Hi, we've entered the lunar digging contest and need a rover with a scoop on the front. It digs up simulated moon soil, carries it across the pit and tips it out, and the team that uses the least energy for the soil moved wins. We need one machine this year. The student team builds it and repairs it between runs, so spares have to be quick to get. Keep parts and material to about €6,000.

It should carry up to 10 kg of soil at a time, cut at least 15 mm deep, and tip over a 30 mm edging board. Stones up to 30 mm high lie about, and there's a 10 degree slope to climb with a full load. I'd like 0.4 m/s and half an hour on one charge, at 24 V. Before the first run the judges hold the body down and put 45 kg in the scoop, and nothing may bend or slip. Ready to run, it may weigh 40 kg without soil and must stay inside 1.7 m long, 0.6 m wide and 0.75 m high, wherever the scoop and camera are set.

The driver sits in another room and has to see the scoop's cutting edge on a screen. A full scoop must stay up when the power goes. The rules want a red stop button on top that cuts everything, and letting it out again mustn't start anything. The judges' energy logger goes into the battery line; it needs 100 x 45 mm of floor and 30 mm of height. The soil is fine, sharp dust that gets in everywhere, so keep it away from the electronics.

**Design reasoning**

## What the pit asks for

I budget 35.4 kg, or 347 N. At a friction of 0.6, the soil lets the wheels push 0.6 × 347 = 208 N. I estimate that the centre of gravity lies about 80 mm ahead of the middle, 270 mm behind the front axle. That gives 35.4 × 270 = 9,560 kg mm against tipping. Ten kilograms right at the lip, 575 mm ahead of the axle, take 5,750. The 45 kg test would tip the rover, so it is a load on the structure alone. With 10 kg aboard, each front wheel carries about 190 N.

## Where motors and lift go

| Choice | Option | Result at the limits |
|---|---|---|
| Drive | **Four gearmotors, opposed across the body** | 2 × 132 = 264 mm fits in the 275 mm frame; 505 mm overall |
| | Same motors outside the frame | 505 + 264 = 769 mm, over 600 |
| | One motor a side, with chain | 34 N m a motor, and a chain running in dust |
| Lift | **Upright slide with screw** | screw carries force only; scoop keeps its angle |
| | Hinged arms from the front wall | 441 N × 0.276 m = 122 N m to hold unpowered; scoop turns 23° over 110 mm of lift |

The wheels steer by skidding, so there is no steering gear to seal. The battery sits 225 mm behind the middle as a counterweight.

## Wheels in soft soil

The rims are 330 mm across and 75 wide, with six slanted grousers of 18 mm; the rover rides on its rims with the grousers buried. At 26 rpm the rim runs at 0.45 m/s.

Climbing 10° with 10 kg takes 77 N for the slope and about 89 N of rolling resistance. That is 166 × 0.183 / 4 = 7.6 N m a wheel on average. The rear wheels then carry only about 35 N each and push at most 20, so each front one needs (166 − 40) / 2 × 0.183 = 11.5 N m. The 113:1 gearmotors give 17, and 25 at peak.

A skidding front wheel takes about 110 N sideways at the ground, besides its 190 N of load. On bearings 20 mm apart this makes 1.4 kN on the outer one, against a static rating of about 3.2 kN for a 6003. It also tilts the wheel face with 27 N m. If the rim stays stiff, one of six spokes takes at most a third: 9 N m over 58 mm³ is 154 MPa, under the roughly 190 of 5052-H32. Near the rim a 4 mm hole leaves 42 mm³, and welding about 90 MPa: 3.8 N m at most. The moment there must be worked out before release, and the spokes widened if needed.

## A lift that stays up

A Tr12 × 3 screw has a lead angle of 5.2°, so it locks itself above a friction of about 0.09; a dry polymer nut has about 0.15. The stepper's 1.26 N m gives about 950 N at 760 N per N m, and 800 N rated. Payload and moving parts need about 130 N. Stroke is 110 mm.

The screw stands 225 mm behind the load. At 45 kg the guide block sees 441 × 0.225 plus about 5 for arms and scoop, or 104 N m. A long block on a 42 mm wide rail is rated at about 122. At 25° back each 20 mm arm sees 220 N × 0.204 m = 45 N m, or 60 MPa, under the 170 of 6063-T6.

## Scoop and tilt

The scoop is 260 wide, 225 deep and 170 high. A side area of 216 cm² × 25.5 cm gives 5.5 litres, 8 to 10 kg of soil. It tilts from 25° back to 60° down.

Two servos share 10 N m rated and 29 at stall. Ten kilograms on the scoop's floor, 15 mm behind the pivot, need at most 98 N × 0.073 m = 7.2 N m. Digging is harder: the lip lies up to 99 mm under the pivot, so 100 N of push uses up the rating. The wheel drivers therefore limit the push to 100 N while the lift is down. Spinning wheels would ask 208 × 0.099 = 21 N m. Polymer bushes take the push itself, so the servo gears carry only its torque.

## Pieces

The budget goes to motors, so the frame is sawn bar and flat sheet, without a welding jig.

| Pieces | Material | Process |
|---|---|---|
| Frame, mast, cross beam, arms | 6063-T6 T-slot bar, 25 and 20 mm | sawn, drilled, tapped |
| Floor, deck, walls, trays, battery straps, scoop, servo and pivot brackets | 5052-H32, 2 to 4 mm | laser-cut, bent where needed |
| Wheel faces, rings, bands, grousers | 5052-H32, 2 to 5 mm | laser-cut, bands rolled, TIG welded |
| Drive plates, gussets | 6061-T6, 6 and 3 mm | laser-cut; plates also bored |
| Hubs, housings, seal caps | 6061-T6 | turned |
| Lift base, foot, bearing block, motor plate, carriage | 6061-T6 | milled |
| Beam seat | 6061-T6 angle | sawn, milled |
| Axles | 42CrMo4 | turned, keyways milled |
| Spacers, trunnions | stainless 303 | turned |
| Lids, side panes | polycarbonate, 5 and 3 mm | routed |
| Camera mount, servo stays | PA12 | printed |
| Plate gaskets | EPDM sponge | cut from sheet |
| Control board | FR4 | etched, hand-soldered |

Milled pieces get their bearing seat and dowel holes in one set-up where possible. Bought: gearmotors, stepper, servos, screw, guide, bearings, battery, drivers, computer, camera and switches.

## Dust, power and leads

Sponge gaskets close the drive plates and corners. The only vent is the slot between the lids, over filter foam. Outside leads plug into five sealed M12 sockets in the deck.

The stop button opens the contactor's coil circuit. The contactor holds itself in, so only the start button brings power back. Power runs mainly along the right side and signals along the left. The servo leads hang slack for the whole lift stroke, then are tied along beam and arms.

## Building and repairing it

Side frames are screwed together flat, then joined by cross members. Floor, end walls, drive units, tray, battery and panes follow. The lift is built and run on the bench and goes on with four screws. Arms, scoop, deck, camera, wheels and lids come last. A wheel comes off with six screws; the deck, unplugged, lifts off with its mast.

## Check against the brief

- **10 kg:** met for tipping and drive; light soil fills the scoop at about 8 kg. Its density must be asked for, and the scoop enlarged if that is under 1.8 kg a litre.
- **45 kg:** missed with the present guide. The guide block has only 17% in hand with the scoop 10° back, and 8% at 25° back. That is too little for weights set down by hand: a size 20 guide must replace it, rated for at least 1.5 × 113 = 170 N m, at some cost in weight and reach. The rail's seat, the carriage and the screw's place have to be worked out anew for it, as do the arms' screwed joints and a lock for the tilt: weights centred 23 mm off the pivot use up the servos' 10 N m. The load is then to be tested.
- **Size:** met, 1,461 × 505 × 667 mm at the worst scoop and camera angles.
- **40 kg:** not shown yet. The 35.4 kg budget leaves 4.6, less the larger guide, second camera, taller mast, tilt lock and screw cover; to be weighed.
- **15 mm cut:** met in depth, 20 mm with the scoop 10° down; whether 100 N of push fills the scoop is to be tested.
- **30 mm board:** met, lip 41 mm above the soil when fully tipped. A pile can't grow higher, so the driver backs off while tipping.
- **30 mm stones:** met with the lift raised, 40 mm under the lift foot while the wheels ride on their rims. To be tested while digging: carriage and beam seat end 94 mm up, less 45 of lift and 18 of buried grouser, so they run 31 mm above the soil, in the scoop's track. A carriage 10 mm longer would run at 21. Screw heads and ties on the flat underside of the beam seat would hang at 27 to 28, so the heads are sunk to 30.75 and the ties lie in grooves, with their own heads on the front of the beam. That leaves less than 1 mm, so how far the loaded rims sink is still to be measured; if more, carriage and beam seat must end higher.
- **Slope, 0.4 m/s:** torque suffices, and 0.45 m/s allows 11% slip; slip to be tested, and more needs a lower gear ratio.
- **Half an hour at 24 V:** to be tested. 240 Wh at about 300 W, all wheels at rated torque, gives 48 minutes.
- **Power loss:** the lift locks at a nut friction of 0.15; whether the servo gears hold the tilt is to be tested.
- **View:** met for carrying, and barely for digging, with the present guide. With the camera 45° down and the scoop level, the line to the lowered lip passes 22 mm above the stepper; at 10° down it clears the scoop's top edge by 4. A size 20 guide stands about 14 mm taller, which moves stepper and lip forward and leaves about 12; a longer block takes more, so this view is to be checked again. At 10° down that edge then hides the lip, so the mast must grow, with 83 mm of height to spare. Missed for tipping: with the lift raised and the scoop 60° down, the stepper hides the middle of the lip. Part-way down the scoop's own back hides it, so a second camera, short enough to clear the swinging scoop, must look forward from the cross beam; it costs a lead and a sixth deck socket, and its place and mount have still to be worked out. Just below level the back hides the lip from there too, so the driver lines up on the board with the scoop level.
- **Stop, logger:** met; every motor and board goes dead, and only the wiring ahead of the contactor stays live. The logger's 100 × 45 mm fit on 137 × 86 of free floor, its 30 in the 160 mm high frame. The logger sits between contactor and fuse block, so it would miss the 5 W of a coil held straight from the battery. The holding contact is therefore fed from the fuse block, through a diode so that the start button can't feed the motors, and the coil's return leads back there. The stop button's contact lies between the coil and both its feeds. Only while the start button is pushed does the coil draw its 5 W from ahead of the logger.
- **Dust:** to be tested. The lift screw is bare, so its nut will wear; a cover has still to be designed.
- **€6,000:** not costed; prices are needed before release. Stock bar, flat sheet and standard drives serve it.
- **One machine, quick spares:** met for the bar and sheet pieces, which need no mould or die; delivery times of the bought drives are still to be checked.

Three more points stay open. The 700 mm wheelbase on a 415 mm track makes turning cost energy; the energy for each kilogram moved is still to be measured. The push limit depends on controller software still to be written. Welding softens the spokes' outer ends.

The model that follows doesn't show these yet, and all hold up its release: larger guide, second camera, taller mast, tilt lock and screw cover.

design.py (build123d, millimetres) builds the pieces and their assembly, and ends with product, the parts list, where each made piece names the folder of its shop programs. Its other words: bodies: what moves as one, the first standing still; joins: how the copies of a body hold; joints: a tree, each at 0 in the pose drawn; holds_by: the pair that keeps a setting, or hand, or load; stops: copies that meet at the end of a range; couples: gears, screws, belts and cables; rolls: how it runs on the floor; cables: drawn only; order: each copy with the way it comes from, and how far; show: about six seconds of the product at work; along: threaded on before the wire is fixed; digs: goes into the ground; in_place: wound, tied or threaded where it sits; yearly: how many are made in a year; spec: the ratings, loads, sizes and flows of such a product; drives: what moves each axis; tools: tool points with their payload; unit: two parts of one bought reducer or screw. Part 1 of 3:

FILE: design.py
"""Lunar excavation rover: four driven wheels, a lead-screw lift and a scoop tilted by two servos."""
import math

from build123d import *


X, Y, Z = Vector(1, 0, 0), Vector(0, 1, 0), Vector(0, 0, 1)
SIDES = (-1, 1)  # right, left
CLEAR = {2.5: 2.9, 3: 3.4, 4: 4.5, 5: 5.5, 6: 6.6}  # clearance holes
PITCH = {2.5: 0.45, 3: 0.5, 4: 0.7, 5: 0.8, 6: 1.0}
LEAD_IN = 0.5
EDGE_BREAK = 0.3  # milled on the edges of floor, wheels and cross beam, which are too large to tumble
SHEET = 3
T_SLOT, PLATE, BENT, STAINLESS, AXLE_STEEL = "aluminium 6063-T6", "aluminium 6061-T6", "aluminium 5052-H32", "stainless steel 303", "alloy steel 42CrMo4"

# T-slot bars: size, slot, lip, chamber, core, half a web measured along the slot's depth
BAR, BEAM = 25, 20
SECTIONS = {BAR: (6.5, 2, 14, 9, 1.6), BEAM: (6, 1.8, 11, 8, 1.4)}
BAR_CORNER, BAR_BORE, BAR_TAP = 1.5, 4.2, 16
COUNTERBORE = 9
SUNK = {BAR: 8.5, BEAM: 6.5}  # the head bears on the core

# Frame
FRAME_L, FRAME_W, FRAME_H, FRAME_Z = 1000, 275, 160, 113
END_X, SIDE_Y, DECK_Z = FRAME_L / 2, FRAME_W / 2, FRAME_Z + FRAME_H
RAIL_Y, RAIL_ZS = SIDE_Y - BAR / 2, (FRAME_Z + BAR / 2, DECK_Z - BAR / 2)
MEMBER_X, MAST_X = END_X - BAR / 2, 333
MEMBER_XS = (-MEMBER_X, -33, 8, 258, MAST_X, MEMBER_X)
POST_INSET = 8  # the end uprights' screws pass those of the end members
POST_XS = (POST_INSET - MEMBER_X, -222, -41, 125, 266, MEMBER_X - POST_INSET)
MEMBER_L, POST_L, MAST_L = FRAME_W - 2 * BAR, FRAME_H - 2 * BAR, 255

# Panels
WALL_X, OUTER_Y, DECK_TOP = END_X + SHEET, SIDE_Y + SHEET, DECK_Z + SHEET
LID_T, PANE_T, PANE_GAP, PANE_HOLE, PANEL_R = 5, 3, 0.5, 6, 2
LID_JOINT, DECK_JOINT, VENT = -12.5, 266, (16, 176)  # front lid and deck meet on a cross member
COVER_Y = SIDE_Y - 1  # lids and deck drop between the drive plates with room to grow
FILTER = (22, MEMBER_L, 20)  # foam, squeezed between the middle cross members
GASKET_T, GASKET_LAP, GASKET_PLAY, CORNER_SEAL_T, SEAL_L = 3, 12, 2, 12, POST_L + 2  # sponge rubber, wedged between the rails
FLOOR_HOLES = [(x, s * RAIL_Y) for x in range(-450, 451, 150) for s in SIDES]
REAR_LID_HOLES = [(x, s * RAIL_Y) for x in (-465, -305, -145, -26) for s in SIDES]
FRONT_LID_HOLES = [(x, s * RAIL_Y) for x in (25, 145, 250) for s in SIDES]
LID_MEMBER_HOLES = [(MEMBER_XS[2], y) for y in (-100, 0, 100)]
DECK_RAIL_HOLES = [(x, s * RAIL_Y) for x in (300, 390) for s in SIDES]
DECK_MEMBER_HOLES = [(MEMBER_X, y) for y in (-103, 0, 103)] + [(MAST_X, s * 18) for s in SIDES]
REAR_WALL_HOLES = [(y, z) for y in (-95, 0, 95) for z in RAIL_ZS]
FRONT_WALL_HOLES = [(y, z) for y in (-100, -55, 55, 100) for z in RAIL_ZS]
MID_PANE_HOLES = [(-252 + 125 * k, z) for k in range(5) for z in RAIL_ZS]
END_PANE_HOLES = [(455, RAIL_ZS[1]), (410, RAIL_ZS[0]), (475, RAIL_ZS[0])]
STOP_AT, STOP_HOLE, STOP_SOCKETS = (389, 0), 22.3, {"in": (-22, -6, -33), "out": (-22, 6, -33)}
# M12 panel sockets for the outside leads: x, y and the way that the plug points
DECK_SOCKETS = {"stepper": (456, 0, 0), "servo 0": (456, -52, -25), "servo 1": (456, -28, -25), "limits": (456, 52, 0), "camera": (308, 70, -70)}
M12, M12_HOLE, M12_UP, M12_DOWN, M12_NUT_T = 12, 12.5, 13, 18, 3
PLUG_D, PLUG_FROM, PLUG_TOP, PLUG_ELBOW = 15, 4, 36, (18, 22)  # elbow: out, up
# Isolator, start button and charging socket on the rear wall
PANEL_Z, START_Y, CHARGE_Y = 218, -48, 48
ISOLATOR_D, ISOLATOR_L, ISOLATOR_HOLE, ISOLATOR_FLANGE, ISOLATOR_T, ISOLATOR_HOLES, ISOLATOR_TOP, ISOLATOR_SHAFT = 44, 40, 45, 60, 5, 46, 13, 12
ISOLATOR_POSTS = {"main in": (-8, -8), "main out": (8, -8), "control in": (-8, 8), "control out": (8, 8)}
START_D, START_HOLE, START_L, START_CAP, START_POSTS = 19, 19.2, 32, 14, (-3, 3)
BRACKET, BRACKET_T, BRACKET_HOLE = 28, 4, 18
BRACKET_AT = (MAST_X - BAR / 2 - BRACKET_HOLE, 0)

# Wheels; along the axle, sizes count outward from the side of the frame
RIM_R, RIM_W, RIM_T, AXLE_X = 165, 75, 2, 350
FACE_T, RING_W, SPOKES, SPOKE_W, SPOKE_BLEND = 5, 7, 6, 14, 22
FACE_R = RIM_R - RIM_T - 0.1
SPOKE_HOLE, SPOKE_HOLE_R, WELD_LUG = 4, 148, 14
GROUSER_H, GROUSER_L, GROUSER_SAG, GROUSER_SKEW, GROUSER_LAG = 18, 79, 0.55, 22, 5  # the outer end lies at a spoke
TAB_W, TAB_PITCH, TAB_PLAY = 14, 36, 0.3
AXLE_Z = RIM_R + GROUSER_H
WHEEL_TURN = (30, 0, 8, 51)  # rear right, front right, rear left, front left
HUB_D, HUB_FLANGE, HUB_FLANGE_T, HUB_PCD, HUB_PILOT, HUB_L = 32, 66, 8, 54, 6, 43

# Wheel drives
PLATE_T, PLATE_NECK, PLATE_WING, PLATE_HEAD, PLATE_R = 6, 75, 144, 45, 5
HEAD_V = RAIL_ZS[1] - AXLE_Z
WING_Z = DECK_Z - BAR + 4  # the panes' joint with the wing lies on the rail
PLATE_HOLES = [(s * x, z - AXLE_Z) for x, z in zip((28, 58), RAIL_ZS) for s in SIDES]
SPARE_HOLES = [(27, 0, 0), (6, 20, 20), (6, -20, -20), (4.5, 0, 32), (4.5, -20, 18), (4.5, -28, -48)]  # about the head's centre
GEARBOX_D, GEARBOX_L, MOTOR_D, MOTOR_L, ENCODER_D, ENCODER_L = 56, 68, 57, 48, 44, 16
PILOT_D, PILOT_L, DRIVE_PCD, SHAFT_D, SHAFT_L, SHAFT_KEY, SHAFT_KEY_L = 28, 2.5, 45, 12, 22, 4, 18
MOTOR_SOCKETS = {"phases": (MOTOR_D / 2 + 7, 0, -100), "encoder": (ENCODER_D / 2 + 7, 0, -123)}
AXLE_D, BEARING_D, BEARING_W, SLEEVE_D, SPACER_L = 17, 35, 10, 22, 10  # 6003 bearings
SLEEVE_Z, SLEEVE_BORE, BEARING_Z = 4, 20, 25.5
BEARING_ZS = (BEARING_Z, BEARING_Z + BEARING_W + SPACER_L)
CAP_Z = BEARING_ZS[1] + BEARING_W
HUB_Z = CAP_Z + SPACER_L
AXLE_END, AXLE_PLAY, AXLE_TAP = HUB_Z + HUB_L - 2, 0.03, 14
AXLE_WASHER_D, AXLE_WASHER_T = 22, 3  # it spans the hub's bore, and clamps hub, spacers and inner rings against the axle's shoulder
FACE_Z = HUB_Z + HUB_L - HUB_PILOT
KEY_W, KEY_L, KEY_Z, KEY_SEAT, KEY_WAY = 5, 28, HUB_Z + 20, 3, 2.3  # DIN 6885 A
HOUSING_D, HOUSING_BORE, CAP_L, CAP_SPIGOT, SEAL_D, SEAL_W, SEAL_LIP = 58, 24, 8, 2, 30, 4, 1
END_FLOAT = 0.1  # between cap and outer bearing

# Lift
BASE_T, BASE_W, BASE_Z, BASE_L = 21, 46, 71, 231
BASE_X, BASE_TOP = WALL_X + BASE_T, BASE_Z + BASE_L
GROOVE_X, GROOVE_W, GROOVE_DEPTH = 518, 5, 2
TOE_T, TOE_W, TOE_END, TOE_R, BLEND = 6, 18, 44, 4, 6.5  # four toes hold the base, their screws clear of the carriage
BASE_HOLES = [(s * 37, z) for s in SIDES for z in RAIL_ZS]
BASE_TAP, NUT_TAP, SEAT_TAP = 12, 9.5, 14
BASE_END_HOLES, BASE_DOWELS = ([(514, s * y) for s in SIDES] for y in (5.5, 17))
DOWEL_D, DOWEL_L, DOWEL_SEAT, DOWEL_HOLE = 4, 16, 3.98, 4.03  # pressed half-way into the base, they locate foot and motor plate
GUIDE_W, GUIDE_T, GUIDE_L, GUIDE_SUNK = 42, 9.5, 190, 4.5  # MGW15 rail; 3 of it lie beyond the block at either stop
GUIDE_Z, BLOCK_Z = BASE_Z + (GUIDE_L + 1) / 2, BASE_Z + GUIDE_L + 1
GUIDE_HOLES = [(s * 11.5, GUIDE_Z + 40 * k) for s in SIDES for k in range(-2, 3)]
GUIDE_X, CHANNEL_W = BASE_X - 1, GUIDE_W + 0.2  # the rail lies in a channel of the base, and is set true to one flank with a 0.1 feeler
TONGUE_W = CHANNEL_W - 0.05  # the same channel locates the bearing block
RUNNER_H, RUNNER_W, RUNNER_L, RUNNER_GAP, RUNNER_HOLES, RUNNER_TAP = 16, 60, 73.8, 3.4, (35, 45), 4.2  # MGW15H block; holes: along, across
RUNNER_STEEL, RUNNER_CAP_STEP = 57, 0.5  # the block's steel body, between its plastic return caps and wipers
LIFT_RANGE = (-45, 65)
RUNNER_Z = GUIDE_Z - sum(LIFT_RANGE) / 2
SCREW_X, SCREW_D, SCREW_LEAD, JOURNAL_D, JOURNAL_FIT = 552, 12, 3, 8, 0.006  # Tr12 x 3 locks itself; journals k5
LIFT_BEARING_D, LIFT_BEARING_W, LIFT_RELIEF = 22, 7, 18  # sealed 608 bearings in H7 seats
NOSE_R, FOOT_T, FOOT_HEEL, BLOCK_T, BLOCK_HOLE_Y, BLOCK_SUNK = 15, 10, 531, 10, 15.5, (7.5, 4)  # sunk: across, deep
BLOCK_W, BLOCK_R, BLOCK_TONGUE = 48, 1, 1.5  # wide enough to stop the carriage's horns; its tongue sits in the channel
BLOCK_END = SCREW_X + NOSE_R
COUPLING_D, COUPLING_L, COUPLING_Z, COUPLING_HUB, FLAT = 25, 30, BLOCK_Z + BLOCK_T + 1, 10, 0.5  # between the hubs its bore is relieved
SCREW_TOP, SET_SCREW_ZS = COUPLING_Z + COUPLING_HUB, (COUPLING_HUB / 2, COUPLING_L - COUPLING_HUB / 2)
NEMA, NEMA_HOLES, NEMA_PILOT, PILOT_PLAY, STEPPER_L, STEPPER_SHAFT = 57, 47.14, 38.1, 0.1, 56, 20  # NEMA 23
MOTOR_PLATE_T, MOTOR_PLATE_SUNK = 8, 5
STEPPER_Z = BASE_TOP + MOTOR_PLATE_T
STEPPER_SOCKET, STEPPER_SEAMS, SEAM = (-NEMA / 2 - 5, 0, 46), (11, 40), 0.5
CARRIAGE_X, CARRIAGE_T, CARRIAGE_Z, CARRIAGE_TOP = GUIDE_X + RUNNER_H, 29, 94, 147  # it ends level with the beam seat, 31 above the soil when lowered
TUNNEL_W, TUNNEL_Z = 2 * NOSE_R + 2, BASE_Z - LIFT_RANGE[0]  # the carriage straddles the foot, and so sets the level scoop down on the sand that the rims roll on
HORN_T, HORN_GAP, HORN_TOP, HORN_ROOT, CARRIAGE_BORE = 12, 37, BLOCK_Z - LIFT_RANGE[1], 2, 8  # two horns take the guide block's upper screws, and rise past it as the upper stop
NUT_D, NUT_L, NUT_FLANGE, NUT_FLANGE_T, NUT_PCD = 18, 30, 36, 6, 26  # flanged lead nut
NUT_HOLES = [(NUT_PCD / 2 * math.cos(math.radians(a)), NUT_PCD / 2 * math.sin(math.radians(a))) for a in (60, 120, 240, 300)]
SWITCH, SWITCH_EYE, EYE_D, SWITCH_SET, OVERRUN = (15, 8, 28), 17, 5, 1.5, 2  # wide, thick, long; overrun: from the switching point to the stop
EYE_ZS = [RUNNER_Z + end + s * (RUNNER_STEEL / 2 - OVERRUN) for s, end in zip(SIDES, LIFT_RANGE)]
SWITCH_ZS = [z - s * SWITCH_EYE for s, z in zip(SIDES, EYE_ZS)]  # the screws' heights

# Arms and scoop
SEAT_X, SEAT_T, SEAT_W, SEAT_H = CARRIAGE_X + CARRIAGE_T, 5, 290, 65
SEAT_CREST, SEAT_SHOULDER, SEAT_BLEND = 40, (100, 24), 6  # the upright leg slopes from its crest down to the beam
SEAT_SUNK, SEAT_GROOVE = (10, 2.5), (5, 1)  # across, deep: for screw heads and ties, which so clear 30 mm stones
BEAM_X, BEAM_Z, BEAM_L, ARM_L = SEAT_X + SEAT_T + BEAM / 2, 109, 330, 250
SEAT_Z, ARM_Y, ARM_TOP = BEAM_Z - BEAM / 2 - SEAT_T, (BEAM_L - BEAM) / 2, BEAM_Z + BEAM / 2
SEAT_HOLE_Y, SEAT_HOLE_Z, SEAT_END_HOLE_Y = 23, 130, 135
GUSSET_HOLES, GUSSET_R = [(0, 0), (0, 20), (0, 40), (48, 0)], 11
PIVOT_X, PIVOT_Z, SCOOP_TILT, TILT_RANGE = 779, 141, 10, (-15, 70)
SCOOP_W, SCOOP_D, SCOOP_H, SCOOP_TOP, SCOOP_NOSE, SCOOP_T = 260, 225, 170, 25, 14, 2.5
HEEL, LIP_BEVEL, LIP_LAND = (-100, -78), 20, 0.5  # the heel counts from the pivot
SERVO_L, SERVO_H, SERVO_W, SERVO_NOSE, SERVO_Y = 65, 30, 48, 15, 143.5
SERVO_HOLES = [(a * 11, b * 7) for a in SIDES for b in SIDES]
SERVO_SEAMS, SERVO_BOOT = (13, 33), (8, 6, 28)  # boot: across, long, from the output's face
SERVO_FLOAT = 1.5  # play round the servo's screws: it centres itself in the trunnion before they go in
SPLINE_D, SPLINE_ROOT, SPLINE_TEETH, SPLINE_L, SPLINE_PLAY, IDLER_D = 8, 7, 18, 12, 0.08, 10  # it slides in the trunnion
TRUNNION_D, TRUNNION_L, TRUNNION_FLANGE, TRUNNION_T, TRUNNION_PCD = 14, 12, 36, 5, 26
BUSH_D, BUSH_FIT, BUSH_L, BUSH_FLANGE, PIVOT_Y = 16, 0.08, 6, 21, 137  # the flanges leave the welded scoop 1 of end float on each side
SERVO_BRACKET_W, SERVO_BRACKET_H, SERVO_BRACKET_HOLES = 36, 35, (-9, 9)
STAY_WALL, STAY_LIP, STAY_FOOT, STAY_HOLE, STAY_PLAY = 8, (8, 5), (20, 11), -65, 0.25  # lip and foot: long, thick
PIVOT_BASE, PIVOT_T, PIVOT_H, PIVOT_EYE = (SERVO_BRACKET_W / 2, 64), 4, 29, 13  # along the arm, from the servo bracket to the arm's end
PIVOT_HOLES, PIVOT_SLOT, PIVOT_SLOT_ZS = (31, 53), (30, 3), (18, 24)
TAIL_L, TAIL_SLOPE = 46, 20  # the pivot bracket's tail, which the tilt stops meet
TILT_STOP_D, TILT_STOP_L, TILT_STOP_R = 10, 12, 42
TILT_STOP_LAG = math.degrees(math.acos((PIVOT_EYE + TILT_STOP_D / 2) / TILT_STOP_R))
TILT_STOP_ANGLES = (90 + TAIL_SLOPE + TILT_STOP_LAG + TILT_RANGE[0] - SCOOP_TILT, 270 - TILT_STOP_LAG + TILT_RANGE[1] - SCOOP_TILT)  # from the scoop's floor
TILT_STOP_HOLES = [(TILT_STOP_R * math.cos(math.radians(a)), TILT_STOP_R * math.sin(math.radians(a))) for a in TILT_STOP_ANGLES]

# Camera
HINGE_X, HINGE_Z, CAMERA_TILT, CAMERA_RANGE = 360, 561, 12, (-12, 33)
CAMERA_D, CAMERA_L, CAMERA_AXIS, TRIPOD_X, TRIPOD_D, PLUG_Z = 48, 73, 48, 22, 6.35, 54
CAMERA_ARM_T, CAMERA_ARM_R, CAMERA_ARM_HOLES = 10, 17, (498, 518)
LUG_W, LUG_R, LUG_START, LUG_SPAN = 4, 11.5, 100, 30  # the cradle's stop lug
CRADLE_T, SADDLE_Z, SADDLE_T, SHADE = 11, 16, 7, (16, 70, 32)
CLAMP_POCKET, WASHER_T, DISC = 9, 1, (5.2, 10, 0.5, 0.6)  # two disc springs, 0.75 high when free, press with 270 N

# Electrics
BATTERY, BATTERY_X, TRAY_T, STRAP_W, STRAP_FOOT = (181, 167, 77), -225, 2, 25, 22
STRAP_XS, STRAP_HOLE_Y, BATTERY_LIP, BATTERY_PLAY, BATTERY_TRAY_W = (-45, 45), 98, 18, 0.5, 214
PAD, PAD_SQUEEZE, PAD_Y = (STRAP_W, 20, 3), 1, 68
STRAP_H = BATTERY[2] + PAD[2] - PAD_SQUEEZE
BATTERY_POSTS = {"plus": (75, -55), "minus": (75, 55)}
TRAY_X, TRAY_SIZE, TRAY_HOLES, TRAY_RISE, BOARD_RISE = 133, 210, 192, 30, 8
TRAY_Z = FRAME_Z + TRAY_RISE + SHEET
EAR_T, EAR_L, SOCKET_H, CLINCH_HOLE = 3, 10, 7, 5.4
# Boxed units: size of the box, and its keyed sockets (x, y, width, length)
UNITS = {
    "Wheel driver": ((40, 64, 22), {"encoder": (0, -24, 16, 7), "phases": (0, -8, 18, 9), "signal": (0, 8, 12, 7), "power": (0, 24, 16, 9)}),
    "Stepper driver": ((24, 86, 55), {"power": (0, -33, 10, 12), "motor": (0, -12, 10, 22), "signal": (0, 24, 10, 22)}),
    "Main fuse": ((26, 46, 18), {"in": (0, 14, 12, 12), "out": (0, -14, 12, 12), "tap": (-6, 0, 8, 7), "charge": (6, 0, 8, 7)}),
    "Contactor": ((44, 50, 50), {"in": (-12, -15, 12, 12), "out": (12, -15, 12, 12), "hold out": (-12, 1, 12, 7), "hold in": (12, 1, 12, 7), "coil minus": (-12, 17, 12, 7), "coil plus": (12, 17, 12, 7)}),
    "Energy logger": ((44, 78, 20), {"plus in": (-12, -30, 10, 10), "minus in": (-12, 30, 10, 10), "plus out": (12, -30, 10, 10), "minus out": (12, 30, 10, 10)}),
    "Fuse block": ((44, 100, 24), {"plus": (-12, 24, 10, 10), "minus": (-12, 41, 10, 10), **{k: (12, -42 + 12 * k, 14, 8) for k in range(8)}}),
    "Servo converter": ((60, 58, 24), {"in": (0, -18, 16, 8), "out": (0, 18, 16, 8)}),
    "Logic converter": ((44, 54, 22), {"in": (0, -18, 16, 8), "out": (0, 18, 16, 8)}),
    "Inertial sensor": ((20, 16, 8), {"signal": (0, 0, 12, 6)}),
}
BOARD, BOARD_R, BOARD_AT, BOARD_HOLES = (104, 86, 1.6), 3, (112, 61), (96, 78)
BOARD_PLUGS = {"wheel 0": (-33, 37.5), "wheel 2": (-19, 37.5), "wheel 1": (-5, 37.5), "wheel 3": (9, 37.5), "stepper": (27, 37.5), "serial": (42, 5), "inertial": (42, -9),
               "servo 0": (-36, -36), "12 V": (-17, -36), "servo 1": (2, -36), "limit 0": (18, -36), "limit 1": (32, -36)}
COMPUTER, COMPUTER_AT, COMPUTER_HOLES = (56, 85, 1.6), (202, 42), [(a * 24.5, y) for a in SIDES for y in (-39, 19)]
CLIP_XS, CLIP_Z, CLIP_WINDOW, CLIP_WALL = (POST_XS[1], POST_XS[2], POST_XS[4]), 212, (9, 33, 22.5), 1.5  # window: from, to, deep
LEAD_D, SWITCH_LEAD_D = 5, 3.6  # a servo's lead has power cores of 1 mm2
TIE_W, ARM_TIE_X, ARM_LEAD_Y, SEAT_TIE = 3.6, 668, 7, (70, ARM_TOP + LEAD_D)
COMPUTER_SOCKETS = {"power": (20, -28, 8, 9, 8), "serial": (-23, -10, 5, 46, 9), "camera": (0, 33, 50, 17, 16)}


def on(point, normal, along=X):
    """A place on a face: z out of the face, x along the given way."""
    return Plane(origin=point, x_dir=along, z_dir=normal).location


def circle_of(pcd, count, start=0):
    return [(pcd / 2 * math.cos(math.radians(start + 360 * k / count)), pcd / 2 * math.sin(math.radians(start + 360 * k / count))) for k in range(count)]


def square_of(width, height=None):
    return [(a * width / 2, b * (height or width) / 2) for a in SIDES for b in SIDES]


def rectangle(x0, y0, x1, y1, radius=0, mode=Mode.ADD):
    with Locations(((x0 + x1) / 2, (y0 + y1) / 2)):
        RectangleRounded(abs(x1 - x0), abs(y1 - y0), radius, mode=mode) if radius else Rectangle(abs(x1 - x0), abs(y1 - y0), mode=mode)


def block(x0, y0, z0, x1, y1, z1, mode=Mode.ADD):
    with Locations(((x0 + x1) / 2, (y0 + y1) / 2, (z0 + z1) / 2)):
        Box(abs(x1 - x0), abs(y1 - y0), abs(z1 - z0), mode=mode)


def round_bar(d, z0, z1, mode=Mode.ADD):
    with Locations((0, 0, (z0 + z1) / 2)):
        Cylinder(d / 2, z1 - z0, mode=mode)


def holes(d, points):
    with Locations(*points):
        Circle(d / 2, mode=Mode.SUBTRACT)


def bores(d, depth, places):
    """Flat-bottomed holes, each into the face that its place lies on."""
    with Locations(*places):
        Cylinder(d / 2, depth, align=(Align.CENTER, Align.CENTER, Align.MAX), mode=Mode.SUBTRACT)


def drilled(d, depth, places):
    """Blind holes that end in the point of a 118 degree drill."""
    bores(d, depth, places)
    with Locations(*[at * Pos(0, 0, -depth) * Rot(180, 0, 0) for at in places]):
        Cone(d / 2, 0, d / 2 / math.tan(math.radians(59)), align=(Align.CENTER, Align.CENTER, Align.MIN), mode=Mode.SUBTRACT)


def tapped(m, depth, places):
    drilled(m - PITCH[m], depth + 3 * PITCH[m], places)
    bores(m, depth, places)


def seams(x0, y0, x1, y1, radius, heights):
    """The joints between the parts of a case with that outline."""
    for z in heights:
        with BuildSketch(Plane.XY.offset(z)) as joint:
            rectangle(x0 - 1, y0 - 1, x1 + 1, y1 + 1)
            rectangle(x0 + SEAM, y0 + SEAM, x1 - SEAM, y1 - SEAM, radius, Mode.SUBTRACT)
        extrude(joint.sketch, SEAM, mode=Mode.SUBTRACT)


def half_section(points):
    """The section of a round piece, from (radius, z) points."""
    with BuildSketch(Plane.XZ) as section:
        Polygon(*points, align=None)
    return section.sketch


def folded(plane, points, t):
    """The edge of a folded sheet along its middle line; every inside radius is one thickness."""
    with BuildSketch(plane) as edge:
        with BuildLine():
            FilletPolyline(*points, radius=1.5 * t)
        trace(line_width=t)
    return edge.sketch


def t_slot(size):
    slot, lip, chamber, core, web = SECTIONS[size]
    half = [(slot / 2, size / 2), (slot / 2, size / 2 - lip), (chamber / 2, size / 2 - lip), (chamber / 2, chamber / 2 + web), (core / 2 - web, core / 2)]
    with BuildSketch(Plane.YZ) as section:
        RectangleRounded(size, size, BAR_CORNER)
        for angle in range(0, 360, 90):
            Polygon(*half[::-1], *[(-u, v) for u, v in half], align=None, rotation=angle, mode=Mode.SUBTRACT)
        Circle(BAR_BORE / 2, mode=Mode.SUBTRACT)
    return section.sketch


def bar(size, length, taps=(), crossings=()):
    """A T-slot bar along x: tapped at the ends in taps, counterbored for a screw at each (x, side) of crossings."""
    with BuildPart() as part:
        extrude(t_slot(size), length / 2, both=True)
        if taps:
            bores(5, BAR_TAP, [on(X * end * length / 2, X * end, Y) for end in taps])
        if crossings:
            places = [on(X * x + side * size / 2, side) for x, side in crossings]
            bores(CLEAR[5], size, places)
            bores(COUNTERBORE, SUNK[size], places)
    return part.part


# Frame and panels

def make_right_rail():
    return bar(BAR, FRAME_L, crossings=[(x, Z) for x in POST_XS] + [(x, -Y) for x in MEMBER_XS])


def make_left_rail():
    return bar(BAR, FRAME_L, crossings=[(x, Z) for x in POST_XS] + [(x, Y) for x in MEMBER_XS])


def make_cross_member():
    return bar(BAR, MEMBER_L, taps=SIDES)


def make_mast_member():
    return bar(BAR, MEMBER_L, taps=SIDES, crossings=[(0, Z)])  # room for the head of the mast's screw


def make_upright():
    return bar(BAR, POST_L, taps=SIDES)


def make_mast():
    return bar(BAR, MAST_L, taps=[-1])


def make_floor():
    with BuildPart() as part:
        with BuildSketch():
            RectangleRounded(2 * WALL_X, 2 * OUTER_Y, PANEL_R)
            holes(CLEAR[5], FLOOR_HOLES)
            holes(CLINCH_HOLE, FLOOR_CLINCHES)
            holes(CLEAR[4], TRAY_POSTS)
        extrude(amount=SHEET)
    return part.part


def wall(patterns):
    with BuildPart() as part:
        with BuildSketch():
            rectangle(-OUTER_Y, FRAME_Z, OUTER_Y, DECK_Z, PANEL_R)
            for d, points in patterns.items():
                holes(d, points)
        extrude(amount=SHEET)
    return part.part


def make_front_wall():
    return wall({CLEAR[5]: FRONT_WALL_HOLES + BASE_HOLES})


def make_rear_wall():
    return wall({CLEAR[5]: REAR_WALL_HOLES, ISOLATOR_HOLE: [(0, PANEL_Z)], CLINCH_HOLE: WALL_CLINCHES, START_HOLE: [(START_Y, PANEL_Z)], M12_HOLE: [(CHARGE_Y, PANEL_Z)]})


def make_deck():
    """Unplugged, it lifts off with mast, stop button and sockets, and so opens the front bay."""
    with BuildPart() as part:
        with BuildSketch():
            rectangle(DECK_JOINT + PANE_GAP, -COVER_Y, WALL_X, COVER_Y, PANEL_R)
            holes(CLEAR[5], [*DECK_RAIL_HOLES, *DECK_MEMBER_HOLES, (MAST_X, 0), BRACKET_AT])
            holes(STOP_HOLE, [STOP_AT])
            holes(M12_HOLE, [at[:2] for at in DECK_SOCKETS.values()])
        extrude(amount=SHEET)
    return part.part


def lid(x0, x1, screw_holes):
    """The two lids leave a vent over the dust filter."""
    with BuildPart() as part:
        with BuildSketch():
            rectangle(x0, -COVER_Y, x1, COVER_Y, PANEL_R)
            with Locations((LID_JOINT, 0)):
                RectangleRounded(*VENT, 4, mode=Mode.SUBTRACT)
            holes(PANE_HOLE, screw_holes)
        extrude(amount=LID_T)
    return part.part


def make_rear_lid():
    return lid(-WALL_X, LID_JOINT - PANE_GAP, REAR_LID_HOLES)


def make_front_lid():
    return lid(LID_JOINT + PANE_GAP, DECK_JOINT - PANE_GAP, FRONT_LID_HOLES + LID_MEMBER_HOLES)


def make_dust_filter():
    with BuildPart() as part:
        Box(*FILTER, align=(Align.CENTER, Align.CENTER, Align.MAX))
    return part.part


def pane(x0, x1, screw_holes):
    """Side glazing, cut back round the drive plates."""
    with BuildPart() as part:
        with BuildSketch():
            rectangle(x0, FRAME_Z + PANE_GAP, x1, DECK_Z)
            for x in (-AXLE_X, AXLE_X):
                rectangle(x - PLATE_WING / 2 - PANE_GAP, WING_Z - PANE_GAP, x + PLATE_WING / 2 + PANE_GAP, DECK_Z + BAR, PLATE_R, Mode.SUBTRACT)
            holes(PANE_HOLE, screw_holes)
        extrude(amount=PANE_T)
    return part.part


def make_middle_pane():
    return pane(PLATE_NECK / 2 + PANE_GAP - AXLE_X, AXLE_X - PLATE_NECK / 2 - PANE_GAP, MID_PANE_HOLES)


def make_end_pane():
    return pane(AXLE_X + PLATE_NECK / 2 + PANE_GAP, END_X - PANE_GAP, END_PANE_HOLES)


def make_plate_gasket():
    """Self-adhesive sponge rubber on the inside of a drive plate: it blanks the spare holes, and laps both panes from rail to rail."""
    with BuildPart() as part:
        with BuildSketch():
            with Locations((0, FRAME_Z + FRAME_H / 2 - AXLE_Z)):
                RectangleRounded(PLATE_NECK + 2 * (PANE_GAP + GASKET_LAP), SEAL_L, 0.5)
            holes(GEARBOX_D + GASKET_PLAY, [(0, 0)])
        extrude(amount=GASKET_T)
    return part.part


def make_corner_seal():
    """As sold. Stuck to an end upright, it is squeezed by a third between that and the wall, behind the end pane's edge."""
    with BuildPart() as part:
        Box(SEAL_L, BAR, CORNER_SEAL_T)
    return part.part


# Wheels and their drives

def make_drive_plate():
    with BuildPart() as part:
        with BuildSketch():
            with Locations((0, HEAD_V)):
                Circle(PLATE_HEAD)
            rectangle(-PLATE_WING / 2, FRAME_Z - AXLE_Z, PLATE_WING / 2, HEAD_V, mode=Mode.SUBTRACT)
            rectangle(-PLATE_WING / 2, WING_Z - AXLE_Z, PLATE_WING / 2, HEAD_V + BAR / 2, PLATE_R)
            rectangle(-PLATE_NECK / 2, FRAME_Z + PANE_GAP - AXLE_Z, PLATE_NECK / 2, HEAD_V, PANEL_R)
            holes(PILOT_D, [(0, 0)])
            holes(CLEAR[5], PLATE_HOLES + circle_of(DRIVE_PCD, 4, 45))
            for d, x, y in SPARE_HOLES:
                holes(d, [(x, HEAD_V + y)])
        extrude(amount=PLATE_T)
    return part.part


def housing_section():
    r, seat, end, c = HOUSING_D / 2, BEARING_D / 2, CAP_Z + CAP_SPIGOT, LEAD_IN
    pilot, nose = PILOT_D / 2 - 0.02, PLATE_T - PILOT_L
    return [(HOUSING_BORE / 2, nose), (pilot - c, nose), (pilot, nose + c), (pilot, PLATE_T), (r - c, PLATE_T), (r, PLATE_T + c), (r, end - c), (r - c, end),
            (seat + c, end), (seat, end - c), (seat, BEARING_Z), (SEAL_D / 2, BEARING_Z), (SEAL_D / 2, BEARING_Z - 2), (HOUSING_BORE / 2, BEARING_Z - 2)]


def make_bearing_housing():
    with BuildPart() as part:
        revolve(half_section(housing_section()), Axis.Z)
        bores(CLEAR[5], CAP_Z, [Pos(x, y, CAP_Z + CAP_SPIGOT) for x, y in circle_of(DRIVE_PCD, 4, 45)])
    return part.part


def cap_section():
    r, spigot, bore, c = HOUSING_D / 2, BEARING_D / 2 - 0.02, SLEEVE_D / 2 + 0.5, LEAD_IN
    return [(SEAL_D / 2 + c, END_FLOAT), (spigot - c, END_FLOAT), (spigot, END_FLOAT + c), (spigot, CAP_SPIGOT), (r - c, CAP_SPIGOT), (r, CAP_SPIGOT + c), (r, CAP_L - c), (r - c, CAP_L),
            (bore, CAP_L), (bore, CAP_L - SEAL_LIP), (SEAL_D / 2, CAP_L - SEAL_LIP), (SEAL_D / 2, END_FLOAT + c)]


def make_seal_cap():
    with BuildPart() as part:
        revolve(half_section(cap_section()), Axis.Z)
        bores(CLEAR[5], CAP_L, [Pos(x, y, CAP_L) for x, y in circle_of(DRIVE_PCD, 4, 45)])
    return part.part


def axle_section():
    r, hub, sleeve, c = AXLE_D / 2, (AXLE_D - AXLE_PLAY) / 2, SLEEVE_D / 2, LEAD_IN
    return [(0, SLEEVE_Z), (sleeve - c, SLEEVE_Z), (sleeve, SLEEVE_Z + c), (sleeve, BEARING_Z), (r, BEARING_Z), (r, CAP_Z), (hub, CAP_Z + 1), (hub, AXLE_END - 1), (hub - 1, AXLE_END), (0, AXLE_END)]


def make_axle():
    with BuildPart() as part:
        revolve(half_section(axle_section()), Axis.Z)
        drilled(SHAFT_D, SLEEVE_BORE, [on((0, 0, SLEEVE_Z), -Z)])
        tapped(6, AXLE_TAP, [Pos(0, 0, AXLE_END)])
        with BuildSketch(Plane.YZ.offset(SHAFT_D / 2 - 1)):
            SlotOverall(2 * SHAFT_L, SHAFT_KEY, rotation=90)
        extrude(amount=SLEEVE_D, mode=Mode.SUBTRACT)
        with BuildSketch(Plane.YZ.offset(AXLE_D / 2 - KEY_SEAT)):
            with Locations((0, KEY_Z)):
                SlotOverall(KEY_L, KEY_W, rotation=90)
        extrude(amount=KEY_W, mode=Mode.SUBTRACT)
    return part.part


def spacer_section():
    bore, r, c = AXLE_D / 2 + 0.05, SLEEVE_D / 2, LEAD_IN
    return [(bore, 0), (r - c, 0), (r, c), (r, SPACER_L - c), (r - c, SPACER_L), (bore, SPACER_L)]


def make_spacer():
    with BuildPart() as part:
        revolve(half_section(spacer_section()), Axis.Z)
    return part.part


def hub_section():
    bore, r, flange, top, c = AXLE_D / 2, HUB_D / 2, HUB_FLANGE / 2, HUB_L - HUB_PILOT, LEAD_IN
    return [(bore + c, 0), (r - c, 0), (r, c), (r, top - HUB_FLANGE_T), (flange - c, top - HUB_FLANGE_T), (flange, top - HUB_FLANGE_T + c), (flange, top - c), (flange - c, top),
            (r, top), (r, HUB_L - c), (r - c, HUB_L), (bore, HUB_L), (bore, c)]


def make_hub():
    with BuildPart() as part:
        revolve(half_section(hub_section()), Axis.Z)
        block(0, -KEY_W / 2, 0, AXLE_D / 2 + KEY_WAY, KEY_W / 2, HUB_L, Mode.SUBTRACT)
        bores(5, HUB_FLANGE_T, [Pos(x, y, HUB_L - HUB_PILOT) for x, y in circle_of(HUB_PCD, SPOKES)])
    return part.part


def make_wheel_face():
    with BuildPart() as part:
        with BuildSketch() as face:
            Circle(FACE_R)
            Circle(FACE_R - RING_W, mode=Mode.SUBTRACT)
            for k in range(SPOKES // 2):
                Rectangle(2 * FACE_R - RING_W, SPOKE_W, rotation=360 / SPOKES * k)
            fillet(face.vertices().filter_by(lambda v: math.hypot(v.X, v.Y) < HUB_D), SPOKE_BLEND)
            with PolarLocations(FACE_R - RING_W, SPOKES, 180 / SPOKES):
                Circle(WELD_LUG / 2)
            holes(HUB_D + 0.3, [(0, 0)])
            holes(CLEAR[5], circle_of(HUB_PCD, SPOKES))
            holes(SPOKE_HOLE, circle_of(2 * SPOKE_HOLE_R, SPOKES) + circle_of(2 * (FACE_R - RING_W), SPOKES, 180 / SPOKES))
        extrude(amount=FACE_T)
    return part.part


def make_rim_ring():
    with BuildPart() as part:
        with BuildSketch():
            Circle(FACE_R)
            Circle(FACE_R - RING_W, mode=Mode.SUBTRACT)
        extrude(amount=FACE_T)
    return part.part


def grouser_seats(side):
    """On the rim's middle line; x points out of the rim, and y along the blade. The two sides slant opposite ways."""
    return [Rot(0, 0, 360 / SPOKES * k + side * GROUSER_LAG) * Pos(RIM_R, 0, 0) * Rot(90 + side * GROUSER_SKEW, 0, 0) for k in range(SPOKES)]


def rim_band(side):
    with BuildPart() as part:
        Cylinder(RIM_R, RIM_W)
        Cylinder(RIM_R - RIM_T, RIM_W, mode=Mode.SUBTRACT)
        with Locations(*[at * Pos(0, s * TAB_PITCH / 2, 0) for at in grouser_seats(side) for s in SIDES]):
            Box(4 * RIM_T, TAB_W + TAB_PLAY, SHEET + TAB_PLAY, mode=Mode.SUBTRACT)
    return part.part


def make_right_rim_band():
    return rim_band(-1)


def make_left_rim_band():
    return rim_band(1)


def make_grouser():
    half, end = GROUSER_L / 2, GROUSER_H - GROUSER_SAG
    with BuildPart() as part:
        with BuildSketch() as blade:
            with BuildLine():
                ThreePointArc((-GROUSER_SAG, -half), (0, 0), (-GROUSER_SAG, half))
                Line((-GROUSER_SAG, half), (end, half))
                ThreePointArc((end, half), (GROUSER_H, 0), (end, -half))
                Line((end, -half), (-GROUSER_SAG, -half))
            make_face()
            fillet(blade.vertices().group_by(Axis.X)[-1], 2)
            for s in SIDES:
                rectangle(-RIM_T, (s * TAB_PITCH - TAB_W) / 2, 1, (s * TAB_PITCH + TAB_W) / 2)
        extrude(amount=SHEET)
    return part.part


def make_gearmotor():
    back = GEARBOX_L + MOTOR_L
    with BuildPart() as part:
        round_bar(GEARBOX_D, -GEARBOX_L, 0)
        round_bar(MOTOR_D, -back, -GEARBOX_L)
        round_bar(ENCODER_D, -back - ENCODER_L, -back)
        chamfer(part.edges().filter_by(GeomType.CIRCLE).group_by(Axis.Z)[0], 2)
        round_bar(PILOT_D - 0.04, 0, PILOT_L)
        for x, _, z in MOTOR_SOCKETS.values():
            block(x - 10, -9, z - 5, x, 9, z + 5)
        round_bar(SHAFT_D + 0.06, -20, PILOT_L, Mode.SUBTRACT)
        bores(5, 10, [Pos(x, y) for x, y in circle_of(DRIVE_PCD, 4, 45)])
    return part.part


def make_gearmotor_shaft():
    with BuildPart() as part:
        round_bar(SHAFT_D - 0.02, -20, SHAFT_L)
        chamfer(part.edges().sort_by(Axis.Z)[-1], LEAD_IN)
        with BuildSketch(Plane.YZ):
            with Locations((0, SHAFT_L - LEAD_IN - SHAFT_KEY_L / 2)):
                SlotOverall(SHAFT_KEY_L, SHAFT_KEY, rotation=90)
        extrude(amount=SHAFT_D / 2 + 1.5)
    return part.part


def make_key():
    with BuildPart() as part:
        with BuildSketch(Plane.YZ):
            SlotOverall(KEY_L, KEY_W, rotation=90)
        extrude(amount=KEY_W)
    return part.part


def make_seal():
    lip, r = SLEEVE_D / 2 - 0.2, SEAL_D / 2 + 0.1  # as sold: the lip is tight on the spacer, and the rubber jacket in its seat
    with BuildPart() as part:
        revolve(half_section([(r, 0), (r, SEAL_W), (lip + 1, SEAL_W), (lip, 1.5), (lip, 1), (lip + 1, 1), (lip + 1.8, 3), (r - 1, 3), (r - 1, 0)]), Axis.Z)
    return part.part


# Lift; its base and carriage are built where they stand

def make_lift_base():
    with BuildPart() as part:
        with BuildSketch(Plane.YZ.offset(WALL_X)) as back:
            rectangle(-BASE_W / 2, BASE_Z, BASE_W / 2, BASE_TOP)
            for z in RAIL_ZS:
                rectangle(-TOE_END, z - TOE_W / 2, TOE_END, z + TOE_W / 2, TOE_R)
            fillet(back.vertices().filter_by(lambda v: abs(v.X) < BASE_W / 2 + 1 and BASE_Z + 1 < v.Y < BASE_TOP - 1), BLEND)
            holes(CLEAR[5], BASE_HOLES)
        extrude(amount=TOE_T)
        block(WALL_X, -BASE_W / 2, BASE_Z, BASE_X, BASE_W / 2, BASE_TOP)
        block(GUIDE_X, -CHANNEL_W / 2, BASE_Z, BASE_X, CHANNEL_W / 2, BASE_TOP, Mode.SUBTRACT)
        for s in SIDES:
            block(GROOVE_X - GROOVE_W / 2, s * (BASE_W / 2 - GROOVE_DEPTH), BASE_Z, GROOVE_X + GROOVE_W / 2, s * BASE_W / 2, BASE_TOP, Mode.SUBTRACT)
        tapped(4, BASE_TAP, [on((GUIDE_X, y, z), X, Y) for y, z in GUIDE_HOLES + BLOCK_HOLES])
        tapped(4, BASE_TAP, over(SWITCH_SEATS, -GROOVE_DEPTH))
        tapped(5, BASE_TAP, base_ends(BASE_END_HOLES))
        drilled(DOWEL_SEAT, DOWEL_L / 2 + 1, base_ends(BASE_DOWELS))
    return part.part


def from_screw(points):
    return [(x - SCREW_X, y) for x, y in points]


def make_lift_foot():
    heel = FOOT_HEEL - SCREW_X
    with BuildPart() as part:
        with BuildSketch() as plan:
            rectangle(WALL_X - SCREW_X, -BASE_W / 2, heel, BASE_W / 2, 1)
            SlotCenterPoint((heel / 2, 0), (0, 0), 2 * NOSE_R)
            fillet(plan.vertices().filter_by(lambda v: abs(v.X - heel) < 0.1 and abs(v.Y) < NOSE_R + 0.1), BLEND)
            holes(LIFT_RELIEF, [(0, 0)])
            holes(CLEAR[5], from_screw(BASE_END_HOLES))
            holes(DOWEL_HOLE, from_screw(BASE_DOWELS))
        extrude(amount=-FOOT_T)
        bearing_seat()
    return part.part


def bearing_seat():
    r = LIFT_BEARING_D / 2
    revolve(half_section([(0, 0), (r + LEAD_IN, 0), (r, -LEAD_IN), (r, -LIFT_BEARING_W), (0, -LIFT_BEARING_W)]), Axis.Z, mode=Mode.SUBTRACT)


def make_bearing_block():
    back = GUIDE_X - SCREW_X
    with BuildPart() as part:
        with BuildSketch():
            rectangle(back, -BLOCK_W / 2, NOSE_R, BLOCK_W / 2, BLOCK_R)
            holes(LIFT_RELIEF, [(0, 0)])
        extrude(amount=-BLOCK_T)
        for s in SIDES:
            block(back, s * TONGUE_W / 2, -BLOCK_T, back + BLOCK_TONGUE, s * BLOCK_W / 2, 0, Mode.SUBTRACT)
        bearing_seat()
        mounts = [on((NOSE_R, s * BLOCK_HOLE_Y, -BLOCK_T / 2), X, Y) for s in SIDES]
        bores(CLEAR[4], BLOCK_END - GUIDE_X, mounts)
        bores(*BLOCK_SUNK, mounts)
    return part.part


def make_motor_plate():
    with BuildPart() as part:
        with BuildSketch():
            rectangle(WALL_X - SCREW_X, -NEMA / 2, NEMA / 2, NEMA / 2, 3)
            holes(NEMA_PILOT + PILOT_PLAY, [(0, 0)])  # NEMA 23
            holes(4, square_of(NEMA_HOLES))
            holes(CLEAR[5], from_screw(BASE_END_HOLES))
            holes(DOWEL_HOLE, from_screw(BASE_DOWELS))
        extrude(amount=-MOTOR_PLATE_T)
        bores(COUNTERBORE, MOTOR_PLATE_SUNK, [Pos(x, y) for x, y in from_screw(BASE_END_HOLES)])
    return part.part


def make_carriage():
    front = CARRIAGE_X + HORN_T
    with BuildPart() as part:
        with BuildSketch(Plane.XZ) as side:
            rectangle(CARRIAGE_X, CARRIAGE_Z, SEAT_X, CARRIAGE_TOP)
            rectangle(CARRIAGE_X, CARRIAGE_TOP, front, HORN_TOP)
            fillet(side.vertices().sort_by_distance((front, CARRIAGE_TOP))[0], HORN_ROOT)
        extrude(amount=RUNNER_W / 2, both=True)
        block(CARRIAGE_X, -HORN_GAP / 2, CARRIAGE_TOP, SEAT_X, HORN_GAP / 2, HORN_TOP, Mode.SUBTRACT)
        block(CARRIAGE_X, -TUNNEL_W / 2, CARRIAGE_Z, SEAT_X, TUNNEL_W / 2, TUNNEL_Z, Mode.SUBTRACT)
        bores(NUT_D, CARRIAGE_TOP - TUNNEL_Z, [Pos(SCREW_X, 0, CARRIAGE_TOP)])
        tapped(4, NUT_TAP, [Pos(SCREW_X + x, y, CARRIAGE_TOP) for x, y in NUT_HOLES])
        mounts = [on((SEAT_X, y, z), X, Y) for y, z in CARRIAGE_HOLES]
        bores(CLEAR[4], CARRIAGE_T, mounts)
        bores(CARRIAGE_BORE, CARRIAGE_T - HORN_T, mounts)
        tapped(5, SEAT_TAP, [on((SEAT_X, y, z), X, Y) for y, z in SEAT_HOLES])
    return part.part


def make_guide_rail():
    with BuildPart() as part:
        block(-GUIDE_L / 2, -GUIDE_W / 2, 0, GUIDE_L / 2, GUIDE_W / 2, GUIDE_T)
        for s in SIDES:
            block(-GUIDE_L / 2, s * (GUIDE_W / 2 - 1), 4.5, GUIDE_L / 2, s * GUIDE_W / 2, 6.5, Mode.SUBTRACT)
        mounts = [Pos(z - GUIDE_Z, y, GUIDE_T) for y, z in GUIDE_HOLES]
        bores(CLEAR[4], GUIDE_T, mounts)
        bores(8, GUIDE_SUNK, mounts)
    return part.part


def make_guide_block():
    with BuildPart() as part:
        block(-RUNNER_STEEL / 2, -RUNNER_W / 2, RUNNER_GAP, RUNNER_STEEL / 2, RUNNER_W / 2, RUNNER_H)
        block(-RUNNER_L / 2, RUNNER_CAP_STEP - RUNNER_W / 2, RUNNER_GAP, RUNNER_L / 2, RUNNER_W / 2 - RUNNER_CAP_STEP, RUNNER_H - RUNNER_CAP_STEP)
        block(-RUNNER_L / 2, -GUIDE_W / 2 - 0.03, 0, RUNNER_L / 2, GUIDE_W / 2 + 0.03, GUIDE_T + 0.03, Mode.SUBTRACT)
        for s in SIDES:
            block(-RUNNER_L / 2, s * (GUIDE_W / 2 - 0.97), 4.53, RUNNER_L / 2, s * (GUIDE_W / 2 + 1), 6.47)
        bores(4, RUNNER_TAP + 0.5, [Pos(x, y, RUNNER_H) for x, y in square_of(*RUNNER_HOLES)])
    return part.part


def make_lead_screw():
    r, end, seat, low, high = SCREW_D / 2, JOURNAL_D / 2, (JOURNAL_D + JOURNAL_FIT) / 2, BASE_Z - LIFT_BEARING_W, BLOCK_Z + LIFT_BEARING_W
    grooves = [point for z in range(BASE_Z + 2, BLOCK_Z - SCREW_LEAD, SCREW_LEAD) for point in ((r, z), (r - SCREW_LEAD / 2, z + 1), (r, z + 2))]  # the thread as rings
    with BuildPart() as part:
        revolve(half_section([(0, low), (seat - LEAD_IN, low), (seat, low + LEAD_IN), (seat, BASE_Z), (r, BASE_Z), *grooves, (r, BLOCK_Z), (seat, BLOCK_Z), (seat, high), (end, high + 1),
                              (end, SCREW_TOP - LEAD_IN), (end - LEAD_IN, SCREW_TOP), (0, SCREW_TOP)]), Axis.Z)
        block(end - FLAT, -end, COUPLING_Z, end, end, SCREW_TOP, Mode.SUBTRACT)
    return part.part

def make_lead_nut():
    with BuildPart() as part:
        with BuildSketch():
            Circle(NUT_FLANGE / 2)
            Rectangle(2 * (SCREW_X - CARRIAGE_X) - 1, NUT_FLANGE, mode=Mode.INTERSECT)
            holes(CLEAR[4], NUT_HOLES)
        extrude(amount=NUT_FLANGE_T)
        round_bar(NUT_D - 0.04, NUT_FLANGE_T - NUT_L, 0)
        Hole(SCREW_D / 2 + 0.03)
    return part.part


def make_coupling():
    with BuildPart() as part:
        round_bar(COUPLING_D, 0, COUPLING_L)
        chamfer(part.edges().filter_by(GeomType.CIRCLE), LEAD_IN)
        Hole(JOURNAL_D / 2)
        round_bar(JOURNAL_D + 1, COUPLING_HUB, COUPLING_L - COUPLING_HUB, Mode.SUBTRACT)
        for z, s in ((12, 1), (15, -1), (18, 1)):
            block(-s * 6, -COUPLING_D, z - 0.4, s * COUPLING_D, COUPLING_D, z + 0.4, Mode.SUBTRACT)
        bores(4, COUPLING_D / 2, [on((COUPLING_D / 2, 0, z), X, Y) for z in SET_SCREW_ZS])
    return part.part


def make_stepper():
    x, _, z = STEPPER_SOCKET
    with BuildPart() as part:
        with BuildSketch():
            RectangleRounded(NEMA, NEMA, 4)
        extrude(amount=STEPPER_L)
        with BuildSketch(Plane.XY.offset(5)):
            with Locations(*square_of(NEMA_HOLES + 10)):
                RectangleRounded(19, 19, 4.5)
        extrude(amount=STEPPER_L, mode=Mode.SUBTRACT)
        chamfer(part.faces().sort_by(Axis.Z)[-1].edges(), 1)
        seams(-NEMA / 2, -NEMA / 2, NEMA / 2, NEMA / 2, 4, STEPPER_SEAMS)
        round_bar(NEMA_PILOT, -1.6, 0)
        block(x, -8, z - 4, 0, 8, z + 4)
        bores(5, 5, [Pos(u, v, 5) for u, v in square_of(NEMA_HOLES)])
        bores(10, 2, [Pos(0, 0, STEPPER_L)])
        round_bar(JOURNAL_D + 0.06, -2, 30, Mode.SUBTRACT)
    return part.part


def make_stepper_shaft():
    with BuildPart() as part:
        round_bar(JOURNAL_D, -STEPPER_SHAFT, 30)
        block(JOURNAL_D / 2 - FLAT, -JOURNAL_D, -STEPPER_SHAFT, JOURNAL_D, JOURNAL_D, -6, Mode.SUBTRACT)
    return part.part


def make_limit_switch():
    """Inductive: its eye senses the underside of the guide block's steel body across 1 mm, from 2 before the stop on. A slot sets that point; either side's nose runs in the base's groove."""
    wide, thick, long = SWITCH
    with BuildPart() as part:
        with BuildSketch():
            rectangle(-wide / 2, SWITCH_EYE + 3 - long, wide / 2, SWITCH_EYE + 3)
            SlotCenterToCenter(2 * SWITCH_SET, CLEAR[4], rotation=90, mode=Mode.SUBTRACT)
        extrude(amount=thick)
        with Locations((0, SWITCH_EYE - 7, 0), (0, SWITCH_EYE - 7, thick)):
            Box(GROOVE_W - 0.2, 8, GROOVE_DEPTH)
        bores(EYE_D, 0.1, [on((wide / 2, SWITCH_EYE, thick / 2), X, Y)])
    return part.part


# Arms and scoop

def make_beam_seat():
    """An angle that backs the cross beam from arm to arm and takes its twist."""
    half = [(SEAT_W / 2, 0), (SEAT_W / 2, SEAT_SHOULDER[1]), SEAT_SHOULDER, (SEAT_CREST, SEAT_H)]
    with BuildPart() as part:
        with BuildSketch(Plane.YZ) as leg:
            Polygon(*half, *[(-y, z) for y, z in half[::-1]], align=None)
            fillet(leg.vertices().filter_by(lambda v: abs(abs(v.X) - SEAT_SHOULDER[0]) < 1), SEAT_BLEND)
        extrude(amount=SEAT_T)
        block(0, -SEAT_W / 2, 0, SEAT_T + BEAM, SEAT_W / 2, SEAT_T)
        bores(CLEAR[5], SEAT_T, [on((SEAT_T, y, z - SEAT_Z), X, Y) for y, z in SEAT_HOLES + SEAT_END_HOLES + SEAT_TIE_HOLES])
        bores(CLEAR[5], SEAT_T, [Pos(BEAM_X - SEAT_X, y, SEAT_T) for y, _ in SEAT_END_HOLES])
        bores(*SEAT_SUNK, [on((0, y, z - SEAT_Z), -X, Y) for y, z in SEAT_END_HOLES] + [on((BEAM_X - SEAT_X, y, 0), -Z) for y, _ in SEAT_END_HOLES])
        for y, _ in SEAT_TIE_HOLES:
            block(0, y - SEAT_GROOVE[0] / 2, 0, SEAT_T + BEAM, y + SEAT_GROOVE[0] / 2, SEAT_GROOVE[1], Mode.SUBTRACT)
    return part.part


def make_cross_beam():
    return bar(BEAM, BEAM_L, crossings=[(s * ARM_Y, Y) for s in SIDES] + [(s * SEAT_HOLE_Y, -Y) for s in SIDES])


def make_arm():
    return bar(BEAM, ARM_L, taps=[-1])


def make_gusset():
    along, across = map(max, zip(*GUSSET_HOLES))
    with BuildPart() as part:
        with BuildSketch():
            Polygon((0, 0), (along, 0), (0, across), align=None)
            offset(amount=GUSSET_R)
            holes(CLEAR[5], GUSSET_HOLES)
        extrude(amount=SHEET)
    return part.part


def make_servo_bracket():
    """Its origin is on top of the arm, under the pivot; y points outward."""
    leg, axis = SERVO_Y + SERVO_W - ARM_Y, PIVOT_Z - ARM_TOP
    with BuildPart() as part:
        extrude(folded(Plane.YZ, [(-BEAM / 2, SHEET / 2), (leg + SHEET / 2, SHEET / 2), (leg + SHEET / 2, SERVO_BRACKET_H)], SHEET), SERVO_BRACKET_W / 2, both=True)
        bores(CLEAR[5], SHEET, [Pos(x, 0, SHEET) for x in SERVO_BRACKET_HOLES])
        with BuildSketch(Plane.XZ.offset(-leg)):
            with Locations((0, axis + SERVO_H / 2)):
                SlotCenterToCenter(SERVO_H, IDLER_D + SERVO_FLOAT, rotation=90)
            with Locations(*[(x, axis + z) for x, z in SERVO_HOLES]):
                Circle((3 + SERVO_FLOAT) / 2)
        extrude(amount=-SHEET, mode=Mode.SUBTRACT)
    return part.part


def make_servo_stay():
    """A fork round the servo's tail, which takes its torque into the arm. Its origin is that of the servo bracket."""
    tail, axis, jaw = SERVO_NOSE - SERVO_L - STAY_PLAY, PIVOT_Z - ARM_TOP, SERVO_H / 2 + STAY_PLAY
    with BuildPart() as part:
        with BuildSketch(Plane.XZ):
            rectangle(tail - STAY_WALL, 0, tail + STAY_LIP[0], axis + jaw + STAY_LIP[1], 2)
            rectangle(tail - STAY_WALL - STAY_FOOT[0], 0, tail, STAY_FOOT[1], 2)
            rectangle(tail, axis - jaw, 0, axis + jaw, 1.5, Mode.SUBTRACT)
        extrude(amount=BEAM / 2, both=True)
        bores(CLEAR[5], STAY_FOOT[1], [Pos(STAY_HOLE, 0, STAY_FOOT[1])])
    return part.part


def pivot_leg():
    """The upright leg of a pivot bracket, about the pivot: eye, tail and two slots."""
    (x0, x1), axis, slope = PIVOT_BASE, PIVOT_Z - ARM_TOP, math.radians(TAIL_SLOPE)
    touch = (-PIVOT_EYE * math.sin(slope), PIVOT_EYE * math.cos(slope))
    with BuildSketch() as leg:
        Polygon((-TAIL_L, -PIVOT_EYE), (0, -PIVOT_EYE), (0, 0), touch, (-TAIL_L, touch[1] - (TAIL_L + touch[0]) * math.tan(slope)), align=None)
        fillet(leg.vertices().group_by(Axis.X)[0], PANEL_R)
        Circle(PIVOT_EYE)
        rectangle(0, -PIVOT_EYE, x1, PIVOT_H - axis)
        rectangle(x0, 2 * PIVOT_T - axis, x1, 0)
        with Locations(*[((x0 + x1) / 2, z - axis) for z in PIVOT_SLOT_ZS]):
            SlotOverall(*PIVOT_SLOT, mode=Mode.SUBTRACT)
    return leg.sketch


def pivot_bracket(side):
    """Its origin is on top of the arm, under the pivot; the leg stands inboard."""
    leg, (x0, x1), axis = side * (PIVOT_Y + PIVOT_T / 2 - ARM_Y), PIVOT_BASE, PIVOT_Z - ARM_TOP
    with BuildPart() as part:
        extrude(folded(Plane.YZ.offset(x0), [(side * BEAM / 2, PIVOT_T / 2), (leg, PIVOT_T / 2), (leg, axis - PIVOT_EYE)], PIVOT_T), x1 - x0, dir=X)
        with BuildSketch(Plane.XZ.offset(-leg)):
            with Locations((0, axis)):
                add(pivot_leg())
            holes(BUSH_D, [(0, axis)])
        extrude(amount=PIVOT_T / 2, both=True)
        bores(CLEAR[5], PIVOT_T, [Pos(x, 0, PIVOT_T) for x in PIVOT_HOLES])
    return part.part


def make_right_pivot_bracket():
    return pivot_bracket(-1)


def make_left_pivot_bracket():
    return pivot_bracket(1)


def serration(play=0):
    tips, roots = circle_of(SPLINE_D - play, SPLINE_TEETH), circle_of(SPLINE_ROOT - play, SPLINE_TEETH, 180 / SPLINE_TEETH)
    return [point for pair in zip(tips, roots) for point in pair]


def trunnion_section():
    r, flange, bore, c = TRUNNION_D / 2 - 0.02, TRUNNION_FLANGE / 2, SPLINE_ROOT / 2, LEAD_IN
    return [(bore, 0), (flange - c, 0), (flange, c), (flange, TRUNNION_T - c), (flange - c, TRUNNION_T), (r, TRUNNION_T), (r, TRUNNION_L - c), (r - c, TRUNNION_L), (bore, TRUNNION_L)]


def make_trunnion():
    with BuildPart() as part:
        revolve(half_section(trunnion_section()), Axis.Z)
        with BuildSketch():
            Polygon(*serration(), align=None)
            with Locations(*circle_of(TRUNNION_PCD, 4, 45)):
                Circle(2)
        extrude(amount=TRUNNION_L, mode=Mode.SUBTRACT)
    return part.part
